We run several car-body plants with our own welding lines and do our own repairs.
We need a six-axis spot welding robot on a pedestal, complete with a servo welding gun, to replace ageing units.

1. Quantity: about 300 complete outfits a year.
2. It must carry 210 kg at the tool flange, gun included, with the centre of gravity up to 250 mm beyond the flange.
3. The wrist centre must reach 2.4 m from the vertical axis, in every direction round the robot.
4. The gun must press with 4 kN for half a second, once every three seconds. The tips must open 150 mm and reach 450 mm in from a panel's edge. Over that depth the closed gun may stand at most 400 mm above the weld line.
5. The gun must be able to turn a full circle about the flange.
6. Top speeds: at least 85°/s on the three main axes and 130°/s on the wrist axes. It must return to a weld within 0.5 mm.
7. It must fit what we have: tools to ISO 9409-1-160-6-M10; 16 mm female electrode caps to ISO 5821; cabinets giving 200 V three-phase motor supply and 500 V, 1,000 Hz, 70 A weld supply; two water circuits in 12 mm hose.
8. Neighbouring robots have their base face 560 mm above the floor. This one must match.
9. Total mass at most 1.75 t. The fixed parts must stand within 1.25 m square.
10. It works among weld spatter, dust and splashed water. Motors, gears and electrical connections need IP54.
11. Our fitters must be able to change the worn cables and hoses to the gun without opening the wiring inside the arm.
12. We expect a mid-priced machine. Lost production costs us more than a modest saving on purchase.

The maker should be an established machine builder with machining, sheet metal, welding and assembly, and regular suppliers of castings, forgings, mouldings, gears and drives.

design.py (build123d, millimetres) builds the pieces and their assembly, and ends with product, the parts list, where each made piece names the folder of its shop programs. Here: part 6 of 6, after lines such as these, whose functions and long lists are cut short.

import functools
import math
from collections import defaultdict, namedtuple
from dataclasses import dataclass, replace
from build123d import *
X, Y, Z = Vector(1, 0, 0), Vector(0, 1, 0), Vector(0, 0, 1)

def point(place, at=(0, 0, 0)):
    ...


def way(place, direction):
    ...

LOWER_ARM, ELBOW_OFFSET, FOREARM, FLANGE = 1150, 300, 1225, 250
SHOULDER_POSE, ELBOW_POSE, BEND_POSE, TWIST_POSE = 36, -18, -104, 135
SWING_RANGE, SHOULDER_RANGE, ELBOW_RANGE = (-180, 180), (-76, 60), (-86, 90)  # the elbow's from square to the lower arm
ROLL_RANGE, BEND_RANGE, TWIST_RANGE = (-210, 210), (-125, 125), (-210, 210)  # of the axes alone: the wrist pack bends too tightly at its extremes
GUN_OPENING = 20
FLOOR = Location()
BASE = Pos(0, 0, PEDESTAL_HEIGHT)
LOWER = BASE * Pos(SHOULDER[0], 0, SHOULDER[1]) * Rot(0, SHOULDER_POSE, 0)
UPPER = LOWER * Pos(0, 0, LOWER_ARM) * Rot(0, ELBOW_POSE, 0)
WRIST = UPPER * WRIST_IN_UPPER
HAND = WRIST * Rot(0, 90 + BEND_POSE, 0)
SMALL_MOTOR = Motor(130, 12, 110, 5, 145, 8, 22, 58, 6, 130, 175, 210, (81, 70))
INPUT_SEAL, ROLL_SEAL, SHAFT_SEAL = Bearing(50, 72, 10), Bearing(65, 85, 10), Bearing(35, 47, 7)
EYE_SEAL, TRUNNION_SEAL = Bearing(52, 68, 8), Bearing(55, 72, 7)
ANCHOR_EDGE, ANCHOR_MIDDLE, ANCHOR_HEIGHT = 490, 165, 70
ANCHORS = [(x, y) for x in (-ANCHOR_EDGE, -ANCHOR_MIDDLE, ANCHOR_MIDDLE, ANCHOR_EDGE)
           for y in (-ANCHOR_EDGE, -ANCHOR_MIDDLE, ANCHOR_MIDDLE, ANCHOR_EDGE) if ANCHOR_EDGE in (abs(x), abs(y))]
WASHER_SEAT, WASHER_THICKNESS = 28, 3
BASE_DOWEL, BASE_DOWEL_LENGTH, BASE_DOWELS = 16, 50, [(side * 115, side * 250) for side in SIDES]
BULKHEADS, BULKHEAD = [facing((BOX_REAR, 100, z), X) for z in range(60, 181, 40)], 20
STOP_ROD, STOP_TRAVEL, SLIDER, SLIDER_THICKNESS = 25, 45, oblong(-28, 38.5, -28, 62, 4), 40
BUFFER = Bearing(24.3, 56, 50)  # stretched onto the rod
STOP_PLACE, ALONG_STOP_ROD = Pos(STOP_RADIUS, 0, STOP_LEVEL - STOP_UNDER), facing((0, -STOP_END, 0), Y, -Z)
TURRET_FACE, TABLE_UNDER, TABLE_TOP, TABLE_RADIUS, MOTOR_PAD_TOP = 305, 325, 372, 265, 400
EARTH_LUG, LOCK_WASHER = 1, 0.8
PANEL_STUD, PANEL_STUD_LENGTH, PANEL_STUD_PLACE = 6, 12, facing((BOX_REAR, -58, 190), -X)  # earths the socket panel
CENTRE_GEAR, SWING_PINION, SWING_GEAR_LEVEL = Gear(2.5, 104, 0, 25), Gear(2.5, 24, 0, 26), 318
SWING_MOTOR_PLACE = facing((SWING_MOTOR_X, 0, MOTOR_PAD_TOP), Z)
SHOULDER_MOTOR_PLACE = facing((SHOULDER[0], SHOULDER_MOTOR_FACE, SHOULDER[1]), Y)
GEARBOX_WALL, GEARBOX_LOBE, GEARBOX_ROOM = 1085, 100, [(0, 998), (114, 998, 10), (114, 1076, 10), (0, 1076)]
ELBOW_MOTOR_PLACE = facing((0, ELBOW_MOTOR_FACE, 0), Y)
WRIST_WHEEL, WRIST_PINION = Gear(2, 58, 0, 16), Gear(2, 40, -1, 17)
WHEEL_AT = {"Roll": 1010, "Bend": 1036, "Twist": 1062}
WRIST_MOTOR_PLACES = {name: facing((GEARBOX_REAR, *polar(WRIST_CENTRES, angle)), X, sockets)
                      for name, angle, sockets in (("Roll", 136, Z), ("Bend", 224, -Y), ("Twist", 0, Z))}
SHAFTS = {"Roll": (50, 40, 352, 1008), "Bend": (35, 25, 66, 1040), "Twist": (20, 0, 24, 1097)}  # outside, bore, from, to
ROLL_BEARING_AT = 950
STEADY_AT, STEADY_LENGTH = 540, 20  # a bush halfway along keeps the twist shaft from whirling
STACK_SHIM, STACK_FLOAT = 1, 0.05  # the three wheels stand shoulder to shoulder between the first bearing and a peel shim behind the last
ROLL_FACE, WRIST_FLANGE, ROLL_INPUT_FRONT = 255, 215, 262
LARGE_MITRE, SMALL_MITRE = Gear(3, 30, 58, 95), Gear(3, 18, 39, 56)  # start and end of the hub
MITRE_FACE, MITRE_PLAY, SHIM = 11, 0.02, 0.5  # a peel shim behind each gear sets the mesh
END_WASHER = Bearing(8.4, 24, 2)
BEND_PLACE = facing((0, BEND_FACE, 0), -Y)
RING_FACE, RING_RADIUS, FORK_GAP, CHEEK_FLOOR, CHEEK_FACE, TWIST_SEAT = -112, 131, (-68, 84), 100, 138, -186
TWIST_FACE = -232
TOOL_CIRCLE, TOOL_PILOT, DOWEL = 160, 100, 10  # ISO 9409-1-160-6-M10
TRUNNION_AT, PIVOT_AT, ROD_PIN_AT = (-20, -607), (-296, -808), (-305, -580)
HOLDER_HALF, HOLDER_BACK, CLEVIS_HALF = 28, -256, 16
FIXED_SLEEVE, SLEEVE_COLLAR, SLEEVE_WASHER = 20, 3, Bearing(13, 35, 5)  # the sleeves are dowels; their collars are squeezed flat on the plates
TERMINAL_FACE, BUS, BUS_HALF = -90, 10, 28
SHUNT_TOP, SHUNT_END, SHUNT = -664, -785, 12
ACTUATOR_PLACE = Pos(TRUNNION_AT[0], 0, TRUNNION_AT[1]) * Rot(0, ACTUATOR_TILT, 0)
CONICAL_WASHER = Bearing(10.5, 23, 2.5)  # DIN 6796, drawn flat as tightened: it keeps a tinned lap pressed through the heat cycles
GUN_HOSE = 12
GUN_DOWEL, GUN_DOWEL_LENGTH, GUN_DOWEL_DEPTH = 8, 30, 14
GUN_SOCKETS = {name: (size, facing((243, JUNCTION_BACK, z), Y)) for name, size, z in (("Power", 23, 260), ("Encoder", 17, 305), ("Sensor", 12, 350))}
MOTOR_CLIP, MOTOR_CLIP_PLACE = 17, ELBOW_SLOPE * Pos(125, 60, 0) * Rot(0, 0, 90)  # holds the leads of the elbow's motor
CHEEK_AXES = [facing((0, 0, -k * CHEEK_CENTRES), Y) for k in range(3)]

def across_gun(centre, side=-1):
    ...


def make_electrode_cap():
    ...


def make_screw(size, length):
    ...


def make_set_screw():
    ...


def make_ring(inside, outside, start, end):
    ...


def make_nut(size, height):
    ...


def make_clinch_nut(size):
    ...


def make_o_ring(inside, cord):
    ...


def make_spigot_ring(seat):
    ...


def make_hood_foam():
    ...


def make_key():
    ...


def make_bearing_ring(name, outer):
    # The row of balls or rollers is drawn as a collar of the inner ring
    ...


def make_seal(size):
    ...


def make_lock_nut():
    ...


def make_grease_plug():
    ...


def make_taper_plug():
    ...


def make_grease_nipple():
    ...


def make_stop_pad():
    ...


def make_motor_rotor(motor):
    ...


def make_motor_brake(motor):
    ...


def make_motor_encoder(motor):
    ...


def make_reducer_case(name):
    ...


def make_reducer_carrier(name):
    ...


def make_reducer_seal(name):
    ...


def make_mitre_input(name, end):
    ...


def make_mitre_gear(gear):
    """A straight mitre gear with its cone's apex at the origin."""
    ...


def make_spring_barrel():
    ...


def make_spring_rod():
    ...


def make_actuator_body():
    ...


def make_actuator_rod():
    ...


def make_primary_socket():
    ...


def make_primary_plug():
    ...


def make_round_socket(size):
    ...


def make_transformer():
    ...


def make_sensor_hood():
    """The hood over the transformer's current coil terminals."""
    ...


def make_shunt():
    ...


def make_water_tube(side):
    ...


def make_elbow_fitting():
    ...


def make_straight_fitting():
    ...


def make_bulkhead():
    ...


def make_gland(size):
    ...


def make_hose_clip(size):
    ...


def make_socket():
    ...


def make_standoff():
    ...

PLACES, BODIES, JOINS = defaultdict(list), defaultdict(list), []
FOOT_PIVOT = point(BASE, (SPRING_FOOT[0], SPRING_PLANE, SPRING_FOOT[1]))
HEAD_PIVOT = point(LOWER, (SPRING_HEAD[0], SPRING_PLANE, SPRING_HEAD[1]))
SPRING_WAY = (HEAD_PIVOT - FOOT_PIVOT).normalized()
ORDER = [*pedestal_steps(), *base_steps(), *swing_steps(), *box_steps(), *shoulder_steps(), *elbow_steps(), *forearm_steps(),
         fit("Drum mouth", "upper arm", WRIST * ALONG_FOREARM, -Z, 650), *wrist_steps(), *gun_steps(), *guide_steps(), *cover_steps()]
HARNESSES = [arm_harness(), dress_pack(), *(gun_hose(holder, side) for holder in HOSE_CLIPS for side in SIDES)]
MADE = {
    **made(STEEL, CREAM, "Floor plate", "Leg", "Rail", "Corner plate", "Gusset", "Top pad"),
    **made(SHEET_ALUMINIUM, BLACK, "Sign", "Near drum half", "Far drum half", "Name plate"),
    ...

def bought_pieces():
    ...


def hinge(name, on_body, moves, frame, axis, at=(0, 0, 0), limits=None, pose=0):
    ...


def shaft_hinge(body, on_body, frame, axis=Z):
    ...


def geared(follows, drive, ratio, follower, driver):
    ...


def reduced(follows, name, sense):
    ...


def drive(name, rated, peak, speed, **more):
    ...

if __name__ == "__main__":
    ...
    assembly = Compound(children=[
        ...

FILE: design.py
        *[place * make_motor_rotor(SMALL_MOTOR) for place in PLACES["Twist rotor"]],  # Twist rotor
        *[place * make_motor_brake(SMALL_MOTOR) for place in PLACES["Twist brake"]],  # Twist brake
        *[place * make_motor_encoder(SMALL_MOTOR) for place in PLACES["Twist encoder"]],  # Twist encoder
        *[place * make_reducer_case("Twist") for place in PLACES["Twist reducer case"]],  # Twist reducer case
        *[place * make_reducer_carrier("Twist") for place in PLACES["Twist reducer carrier"]],  # Twist reducer carrier
        *[place * make_reducer_seal("Twist") for place in PLACES["Twist reducer seal"]],  # Twist reducer seal
        *[place * make_mitre_input("Twist", 100) for place in PLACES["Twist reducer input"]],  # Twist reducer input
        *[place * make_bearing_ring("6004", False) for place in PLACES["Bearing 6004 inner"]],  # Bearing 6004 inner
        *[place * make_bearing_ring("6004", True) for place in PLACES["Bearing 6004 outer"]],  # Bearing 6004 outer
        *[place * make_bearing_ring("6805", False) for place in PLACES["Bearing 6805 inner"]],  # Bearing 6805 inner
        *[place * make_bearing_ring("6805", True) for place in PLACES["Bearing 6805 outer"]],  # Bearing 6805 outer
        *[place * make_bearing_ring("6907", False) for place in PLACES["Bearing 6907 inner"]],  # Bearing 6907 inner
        *[place * make_bearing_ring("6907", True) for place in PLACES["Bearing 6907 outer"]],  # Bearing 6907 outer
        *[place * make_bearing_ring("6910", False) for place in PLACES["Bearing 6910 inner"]],  # Bearing 6910 inner
        *[place * make_bearing_ring("6910", True) for place in PLACES["Bearing 6910 outer"]],  # Bearing 6910 outer
        *[place * make_bearing_ring("6913", False) for place in PLACES["Bearing 6913 inner"]],  # Bearing 6913 inner
        *[place * make_bearing_ring("6913", True) for place in PLACES["Bearing 6913 outer"]],  # Bearing 6913 outer
        *[place * make_bearing_ring("71907 pair", False) for place in PLACES["Bearing 71907 pair inner"]],  # Bearing 71907 pair inner
        *[place * make_bearing_ring("71907 pair", True) for place in PLACES["Bearing 71907 pair outer"]],  # Bearing 71907 pair outer
        *[place * make_bearing_ring("71910 pair", False) for place in PLACES["Bearing 71910 pair inner"]],  # Bearing 71910 pair inner
        *[place * make_bearing_ring("71910 pair", True) for place in PLACES["Bearing 71910 pair outer"]],  # Bearing 71910 pair outer
        *[place * make_bearing_ring("22208", False) for place in PLACES["Bearing 22208 inner"]],  # Bearing 22208 inner
        *[place * make_bearing_ring("22208", True) for place in PLACES["Bearing 22208 outer"]],  # Bearing 22208 outer
        *[place * make_mitre_gear(LARGE_MITRE) for place in PLACES["Large mitre gear"]],  # Large mitre gear
        *[place * make_mitre_gear(SMALL_MITRE) for place in PLACES["Small mitre gear"]],  # Small mitre gear
        *[place * make_seal(INPUT_SEAL) for place in PLACES["Input seal"]],  # Input seal
        *[place * make_seal(ROLL_SEAL) for place in PLACES["Roll seal"]],  # Roll seal
        *[place * make_seal(SHAFT_SEAL) for place in PLACES["Shaft seal"]],  # Shaft seal
        *[place * make_seal(EYE_SEAL) for place in PLACES["Eye seal"]],  # Eye seal
        *[place * make_seal(TRUNNION_SEAL) for place in PLACES["Trunnion seal"]],  # Trunnion seal
        *[place * make_ring(36, 41.9, 0, STACK_SHIM) for place in PLACES["Stack shim"]],  # Stack shim
        *[place * make_lock_nut() for place in PLACES["Lock nut"]],  # Lock nut
        *[place * make_ring(50.1, 56, 0, SHIM) for place in PLACES["Large shim"]],  # Large shim
        *[place * make_ring(35.1, 41, 0, SHIM) for place in PLACES["Small shim"]],  # Small shim
        *[place * make_ring(END_WASHER.bore, END_WASHER.outside, 0, END_WASHER.width) for place in PLACES["End washer"]],  # End washer
        *[place * make_spring_rod() for place in PLACES["Gas spring rod"]],  # Gas spring rod
        *[place * make_spring_barrel() for place in PLACES["Gas spring barrel"]],  # Gas spring barrel
        *[place * make_stop_pad() for place in PLACES["Stop pad"]],  # Stop pad
        *[place * make_ring(BUFFER.bore, BUFFER.outside, 0, BUFFER.width) for place in PLACES["Stop buffer"]],  # Stop buffer
        *[place * make_taper_plug() for place in PLACES["Taper plug"]],  # Taper plug
        *[place * make_grease_nipple() for place in PLACES["Grease nipple"]],  # Grease nipple
        *[place * make_primary_socket() for place in PLACES["Primary socket"]],  # Primary socket
        *[place * make_primary_plug() for place in PLACES["Primary plug"]],  # Primary plug
        *[place * make_round_socket(GUN_SOCKETS["Power"][0]) for place in PLACES["Power socket"]],  # Power socket
        *[place * make_round_socket(GUN_SOCKETS["Encoder"][0]) for place in PLACES["Encoder socket"]],  # Encoder socket
        *[place * make_round_socket(GUN_SOCKETS["Sensor"][0]) for place in PLACES["Sensor socket"]],  # Sensor socket
        *[place * make_grease_plug() for place in PLACES["Grease plug"]],  # Grease plug
        *[place * make_socket() for place in PLACES["Socket"]],  # Socket
        *[place * make_bulkhead() for place in PLACES["Water bulkhead"]],  # Water bulkhead
        *[place * make_standoff() for place in PLACES["Standoff"]],  # Standoff
        *[place * make_actuator_body() for place in PLACES["Actuator body"]],  # Actuator body
        *[place * make_actuator_rod() for place in PLACES["Actuator rod"]],  # Actuator rod
        *[place * make_transformer() for place in PLACES["Transformer"]],  # Transformer
        *[place * make_sensor_hood() for place in PLACES["Sensor hood"]],  # Sensor hood
        *[place * make_electrode_cap() for place in PLACES["Electrode cap"]],  # Electrode cap
        *[place * make_shunt() for place in PLACES["Shunt"]],  # Shunt
        *[place * make_water_tube("Upper") for place in PLACES["Upper water tube"]],  # Upper water tube
        *[place * make_water_tube("Lower") for place in PLACES["Lower water tube"]],  # Lower water tube
        *[place * make_elbow_fitting() for place in PLACES["Elbow fitting"]],  # Elbow fitting
        *[place * make_straight_fitting() for place in PLACES["Straight fitting"]],  # Straight fitting
        *[place * make_hose_clip(GUN_HOSE) for place in PLACES["Hose clip"]],  # Hose clip
        *[place * make_hose_clip(MOTOR_CLIP) for place in PLACES["Cable clip"]],  # Cable clip
        *[place * make_gland(12) for place in PLACES["Gland M12"]],  # Gland M12
        *[place * make_gland(16) for place in PLACES["Gland M16"]],  # Gland M16
        *[place * make_gland(20) for place in PLACES["Gland M20"]],  # Gland M20
        *[place * make_key() for place in PLACES["Key"]],  # Key
        *[place * make_set_screw() for place in PLACES["Set screw"]],  # Set screw
        *[place * make_ring(0, DOWEL, 0, 20) for place in PLACES["Dowel"]],  # Dowel
        *[place * make_ring(0, 20, -ANCHOR_HEIGHT, 0) for place in PLACES["Anchor stud"]],  # Anchor stud
        *[place * make_ring(8.4, 15, 0, LOCK_WASHER) for place in PLACES["Lock washer M8"]],  # Lock washer M8
        *[place * make_ring(SLEEVE_WASHER.bore, SLEEVE_WASHER.outside, 0, SLEEVE_WASHER.width) for place in PLACES["Thick washer"]],  # Thick washer
        *[place * make_ring(CONICAL_WASHER.bore, CONICAL_WASHER.outside, 0, CONICAL_WASHER.width) for place in PLACES["Conical washer"]],  # Conical washer
        *[place * make_nut(12, 10.8) for place in PLACES["Nut M12"]],  # Nut M12
        *[place * make_ring(0, GUN_DOWEL, 0, GUN_DOWEL_LENGTH) for place in PLACES["Gun dowel"]],  # Gun dowel
        *[place * make_ring(0, BASE_DOWEL, 0, BASE_DOWEL_LENGTH) for place in PLACES["Base dowel"]],  # Base dowel

        *[place * make_ring(21, 37, 0, WASHER_THICKNESS) for place in PLACES["Washer M20"]],  # Washer M20
        *[place * make_nut(20, 18) for place in PLACES["Nut M20"]],  # Nut M20
        *[place * make_nut(BULKHEAD, 10) for place in PLACES["Bulkhead nut"]],  # Bulkhead nut
        *[place * make_ring(0, PANEL_STUD, 0, PANEL_STUD_LENGTH) for place in PLACES["Earth stud"]],  # Earth stud
        *[place * make_ring(6.4, 11, 0, LOCK_WASHER) for place in PLACES["Lock washer M6"]],  # Lock washer M6
        *[place * make_nut(PANEL_STUD, 5.2) for place in PLACES["Nut M6"]],  # Nut M6
        *[place * make_clinch_nut(4) for place in PLACES["Clinch nut M4"]],  # Clinch nut M4
        *[place * make_clinch_nut(5) for place in PLACES["Clinch nut M5"]],  # Clinch nut M5
        *[place * make_hood_foam() for place in PLACES["Hood foam"]],  # Hood foam
        *[place * make_ring(SHAFTS["Twist"][0] + 0.1, SHAFTS["Bend"][1] - 0.1, STEADY_AT, STEADY_AT + STEADY_LENGTH) for place in PLACES["Steady bush"]],  # Steady bush
        *[place * make_screw(3, 6) for place in PLACES["Screw M3x6"]],  # Screw M3x6
        *[place * make_screw(4, 10) for place in PLACES["Screw M4x10"]],  # Screw M4x10
        *[place * make_screw(4, 12) for place in PLACES["Screw M4x12"]],  # Screw M4x12
        *[place * make_screw(5, 10) for place in PLACES["Screw M5x10"]],  # Screw M5x10
        *[place * make_screw(5, 12) for place in PLACES["Screw M5x12"]],  # Screw M5x12
        *[place * make_screw(5, 16) for place in PLACES["Screw M5x16"]],  # Screw M5x16
        *[place * make_screw(6, 10) for place in PLACES["Screw M6x10"]],  # Screw M6x10
        *[place * make_screw(6, 12) for place in PLACES["Screw M6x12"]],  # Screw M6x12
        *[place * make_screw(6, 14) for place in PLACES["Screw M6x14"]],  # Screw M6x14
        *[place * make_screw(6, 16) for place in PLACES["Screw M6x16"]],  # Screw M6x16
        *[place * make_screw(6, 20) for place in PLACES["Screw M6x20"]],  # Screw M6x20
        *[place * make_screw(6, 25) for place in PLACES["Screw M6x25"]],  # Screw M6x25
        *[place * make_screw(6, 45) for place in PLACES["Screw M6x45"]],  # Screw M6x45
        *[place * make_screw(8, 12) for place in PLACES["Screw M8x12"]],  # Screw M8x12
        *[place * make_screw(8, 16) for place in PLACES["Screw M8x16"]],  # Screw M8x16
        *[place * make_screw(8, 20) for place in PLACES["Screw M8x20"]],  # Screw M8x20
        *[place * make_screw(8, 25) for place in PLACES["Screw M8x25"]],  # Screw M8x25
        *[place * make_screw(8, 35) for place in PLACES["Screw M8x35"]],  # Screw M8x35
        *[place * make_screw(8, 45) for place in PLACES["Screw M8x45"]],  # Screw M8x45
        *[place * make_screw(8, 55) for place in PLACES["Screw M8x55"]],  # Screw M8x55
        *[place * make_screw(8, 60) for place in PLACES["Screw M8x60"]],  # Screw M8x60
        *[place * make_screw(8, 110) for place in PLACES["Screw M8x110"]],  # Screw M8x110
        *[place * make_screw(8, 120) for place in PLACES["Screw M8x120"]],  # Screw M8x120
        *[place * make_screw(10, 25) for place in PLACES["Screw M10x25"]],  # Screw M10x25
        *[place * make_screw(10, 30) for place in PLACES["Screw M10x30"]],  # Screw M10x30
        *[place * make_screw(10, 35) for place in PLACES["Screw M10x35"]],  # Screw M10x35
        *[place * make_screw(10, 40) for place in PLACES["Screw M10x40"]],  # Screw M10x40
        *[place * make_screw(10, 45) for place in PLACES["Screw M10x45"]],  # Screw M10x45
        *[place * make_screw(10, 50) for place in PLACES["Screw M10x50"]],  # Screw M10x50
        *[place * make_screw(10, 60) for place in PLACES["Screw M10x60"]],  # Screw M10x60
        *[place * make_screw(10, 120) for place in PLACES["Screw M10x120"]],  # Screw M10x120
        *[place * make_screw(10, 140) for place in PLACES["Screw M10x140"]],  # Screw M10x140
        *[place * make_screw(12, 40) for place in PLACES["Screw M12x40"]],  # Screw M12x40
        *[place * make_screw(12, 45) for place in PLACES["Screw M12x45"]],  # Screw M12x45
        *[place * make_screw(12, 50) for place in PLACES["Screw M12x50"]],  # Screw M12x50
        *[place * make_screw(12, 80) for place in PLACES["Screw M12x80"]],  # Screw M12x80
        *[place * make_screw(12, 90) for place in PLACES["Screw M12x90"]],  # Screw M12x90
        *[place * make_screw(12, 200) for place in PLACES["Screw M12x200"]],  # Screw M12x200
        *[place * make_screw(16, 80) for place in PLACES["Screw M16x80"]],  # Screw M16x80
        *[place * make_screw(16, 90) for place in PLACES["Screw M16x90"]],  # Screw M16x90
        *[place * make_screw(16, 100) for place in PLACES["Screw M16x100"]],  # Screw M16x100
        *[place * make_screw(20, 55) for place in PLACES["Screw M20x55"]],  # Screw M20x55
        *[place * make_o_ring(65, 3) for place in PLACES["O-ring 65x3"]],  # O-ring 65x3
        *[place * make_o_ring(85, 3) for place in PLACES["O-ring 85x3"]],  # O-ring 85x3
        *[place * make_o_ring(110, 1.5) for place in PLACES["O-ring 110x1.5"]],  # O-ring 110x1.5
        *[place * make_o_ring(114.3, 1.5) for place in PLACES["O-ring 114.3x1.5"]],  # O-ring 114.3x1.5
        *[place * make_o_ring(125, 3) for place in PLACES["O-ring 125x3"]],  # O-ring 125x3
        *[place * make_o_ring(130, 1.5) for place in PLACES["O-ring 130x1.5"]],  # O-ring 130x1.5
        *[place * make_o_ring(135, 3) for place in PLACES["O-ring 135x3"]],  # O-ring 135x3
        *[place * make_o_ring(152, 3) for place in PLACES["O-ring 152x3"]],  # O-ring 152x3
        *[place * make_o_ring(280, 3) for place in PLACES["O-ring 280x3"]],  # O-ring 280x3
        *[place * make_spigot_ring(58) for place in PLACES["Spigot ring 58"]],  # Spigot ring 58
        *[place * make_spigot_ring(100) for place in PLACES["Spigot ring 100"]],  # Spigot ring 100
        *[place * make_spigot_ring(160) for place in PLACES["Spigot ring 160"]],  # Spigot ring 160
        *[place * make_spigot_ring(200) for place in PLACES["Spigot ring 200"]],  # Spigot ring 200
        *[place * make_spigot_ring(204) for place in PLACES["Spigot ring 204"]],  # Spigot ring 204
        *[place * make_spigot_ring(270) for place in PLACES["Spigot ring 270"]],  # Spigot ring 270
        *[place * make_spigot_ring(300) for place in PLACES["Spigot ring 300"]],  # Spigot ring 300
        *[place * make_spigot_ring(368) for place in PLACES["Spigot ring 368"]],  # Spigot ring 368
    ])

    product = {
        "name": "Spot welding robot with servo gun",
        "yearly": 300,
        "pieces": MADE | bought_pieces(),
        "bodies": BODIES,
        "joins": JOINS,
        "joints": [
            hinge("swing", "frame", "turret", BASE, Z, (0, 0, TURRET_FACE), SWING_RANGE),
            hinge("shoulder", "turret", "lower arm", LOWER, Y, limits=SHOULDER_RANGE, pose=SHOULDER_POSE),
            hinge("elbow", "lower arm", "upper arm", UPPER, Y, limits=ELBOW_RANGE, pose=ELBOW_POSE),
            hinge("roll", "upper arm", "wrist", WRIST, X, (ROLL_FACE, 0, 0), ROLL_RANGE),
            hinge("bend", "wrist", "hand", WRIST, Y, limits=BEND_RANGE, pose=BEND_POSE),
            hinge("twist", "hand", "gun", HAND, Z, (0, 0, TWIST_FACE), TWIST_RANGE, TWIST_POSE),
            hinge("gun", "gun", "gun arm", HAND * across_gun(PIVOT_AT, 1), Z, limits=(0, GUN_OPENING)),
            shaft_hinge("actuator", "gun", HAND * ACTUATOR_PLACE, Y) | {"range": [-5, 5]},
            {"name": "actuator rod", "type": "slide", "on": "actuator", "moves": "actuator rod",
             "at": point(HAND * ACTUATOR_PLACE), "axis": way(HAND * ACTUATOR_PLACE, X), "range": [0, 90]},
            hinge("spring rod", "turret", "spring rod", FLOOR, Y, FOOT_PIVOT, (-95, 25)),
            {"name": "spring barrel", "type": "slide", "on": "spring rod", "moves": "spring barrel",
             "at": FOOT_PIVOT + SPRING_WAY * 450, "axis": SPRING_WAY, "range": [-280, 15]},
            {"name": "stop slider", "type": "slide", "on": "frame", "moves": "stop slider",
             "at": point(BASE * STOP_PLACE, Y * -STOP_TRAVEL), "axis": Y, "range": [0, 2 * STOP_TRAVEL], "holds_by": "load"},
            shaft_hinge("centre gear", "turret", BASE * Pos(0, 0, SWING_GEAR_LEVEL)),
            shaft_hinge("swing rotor", "turret", BASE * SWING_MOTOR_PLACE),
            shaft_hinge("shoulder rotor", "turret", BASE * SHOULDER_MOTOR_PLACE),
            shaft_hinge("elbow rotor", "upper arm", UPPER * ELBOW_MOTOR_PLACE),
            *[shaft_hinge(f"{name.lower()} rotor", "upper arm", WRIST * place) for name, place in WRIST_MOTOR_PLACES.items()],
            shaft_hinge("roll shaft", "upper arm", WRIST * Pos(ROLL_BEARING_AT, 0, 0), X),
            shaft_hinge("bend shaft", "upper arm", WRIST * Pos(WHEEL_AT["Bend"], 0, 0), X),
            shaft_hinge("twist shaft", "upper arm", WRIST * Pos(GEARBOX_WALL, 0, 0), X),
            shaft_hinge("bend input", "wrist", WRIST * BEND_PLACE),
            shaft_hinge("upper cheek gear", "hand", HAND * CHEEK_AXES[0]),
            shaft_hinge("idler gear", "hand", HAND * CHEEK_AXES[1]),
            shaft_hinge("lower cheek gear", "hand", HAND * CHEEK_AXES[2]),
            shaft_hinge("twist input", "hand", HAND * Pos(0, 0, TWIST_SEAT), -Z),
        ],
        "loops": [
            {"between": ["spring barrel", "lower arm"], "at": HEAD_PIVOT, "axis": Y},
            {"between": ["actuator rod", "gun arm"], "at": point(HAND * across_gun(ROD_PIN_AT)), "axis": Y},
        ],
        "springs": [{"copy": "Shunt-1", "from": ["gun", point(HAND, (TERMINAL_FACE - BUS - SHUNT / 2, 0, SHUNT_END))],
                     "to": ["gun arm", point(HAND, (HOLDER_BACK + SHUNT / 2, 0, SHUNT_END))]}],
        "stops": [{"joint": "gun", "at": 0, "between": ["Electrode cap-2", "Electrode cap-1"]},
                  *({"joint": "stop slider", "at": 2 * STOP_TRAVEL * k, "between": ["Stop slider-1", f"Stop buffer-{k + 1}"]} for k in range(2))],
        # The wrist is a differential: the controller adds the roll to the bend and twist motors' turns, and the bend to the twist motor's.
        "couples": [
            reduced("centre gear", "Swing", -1),
            geared("swing rotor", "centre gear", -CENTRE_GEAR.teeth / SWING_PINION.teeth, "Swing pinion-1", "Centre gear-1"),
            reduced("shoulder rotor", "Shoulder", -1),
            reduced("elbow rotor", "Elbow", -1),
            reduced("roll shaft", "Roll", 1),
            reduced("bend input", "Bend", 1),
            geared("bend shaft", "bend input", -1, "Large mitre gear-1", "Large mitre gear-2"),
            reduced("twist input", "Twist", -1),
            geared("lower cheek gear", "twist input", -1, "Small mitre gear-4", "Small mitre gear-3"),
            geared("idler gear", "lower cheek gear", -1, "Idler gear-1", "Cheek gear-2"),
            geared("upper cheek gear", "idler gear", -1, "Cheek gear-1", "Idler gear-1"),
            geared("twist shaft", "upper cheek gear", -1, "Small mitre gear-1", "Small mitre gear-2"),
            *[geared(f"{name.lower()} rotor", f"{name.lower()} shaft", -WRIST_WHEEL.teeth / WRIST_PINION.teeth, f"{name} pinion-1", f"{name} wheel-1")
              for name in WHEEL_AT],
        ],
        # The swing's motor gives 28.4 N m (85 peak), the shoulder's and elbow's 35 (102), the wrist's 11.5 (28.7), the gun's 4.8 (11.5).
        # The gearing passes 80% of it; where a reducer bears less, its rating stands. Top speeds, at up to 3900 rpm, are for short moves at less torque.
        "drives": [
            drive("Swing", 3136, 7840, 120), drive("Shoulder", 6600, 16000, 97), drive("Elbow", 5600, 12250, 115),
            drive("Roll", 1480, 3360, 145), drive("Bend", 1480, 3360, 145, **{"with": "roll"}),
            drive("Twist", 784, 1960, 220, **{"with": "bend"}),  # and with the roll
            {"joint": "gun", "by": ["Actuator body-1", "Actuator rod-1"], "rated": 1080, "peak": 2620, "speed": 60, "brake": True},
        ],
        "tools": [{"on": "Tool flange-1", "at": point(HAND, (0, 0, -FLANGE)), "payload_kg": 210}],  # the gun is part of it
        "harnesses": HARNESSES,
        "order": ORDER,
        "show": [
            {"move": {"gun": GUN_OPENING}, "seconds": 0.4},
            {"move": {"swing": 30, "shoulder": -45, "elbow": 12, "bend": 29}, "seconds": 1.2},
            {"move": {"gun": 0}, "seconds": 0.4},
            {"move": {"gun": 12}, "seconds": 0.4},
            {"move": {"swing": -20, "shoulder": -55, "elbow": 25, "roll": 45, "bend": 60, "twist": -70}, "seconds": 1.3},
            {"move": {"gun": 0}, "seconds": 0.4},
            {"move": {"gun": GUN_OPENING}, "seconds": 0.4},
            {"move": {"swing": 0, "shoulder": 0, "elbow": 0, "roll": 0, "bend": 0, "twist": 0, "gun": 0}, "seconds": 1.5},
        ],
        "stands": False,
        "mounted": ["Floor plate-1", *(f"Anchor stud-{k + 1}" for k in range(len(ANCHORS)))],
        "spec": {
            "grams": 1080000 + 130000 + 330000,
            "volts": 200,
            "mates": [["Tool flange-1", f"PCD {TOOL_CIRCLE}"]],
        },
    }
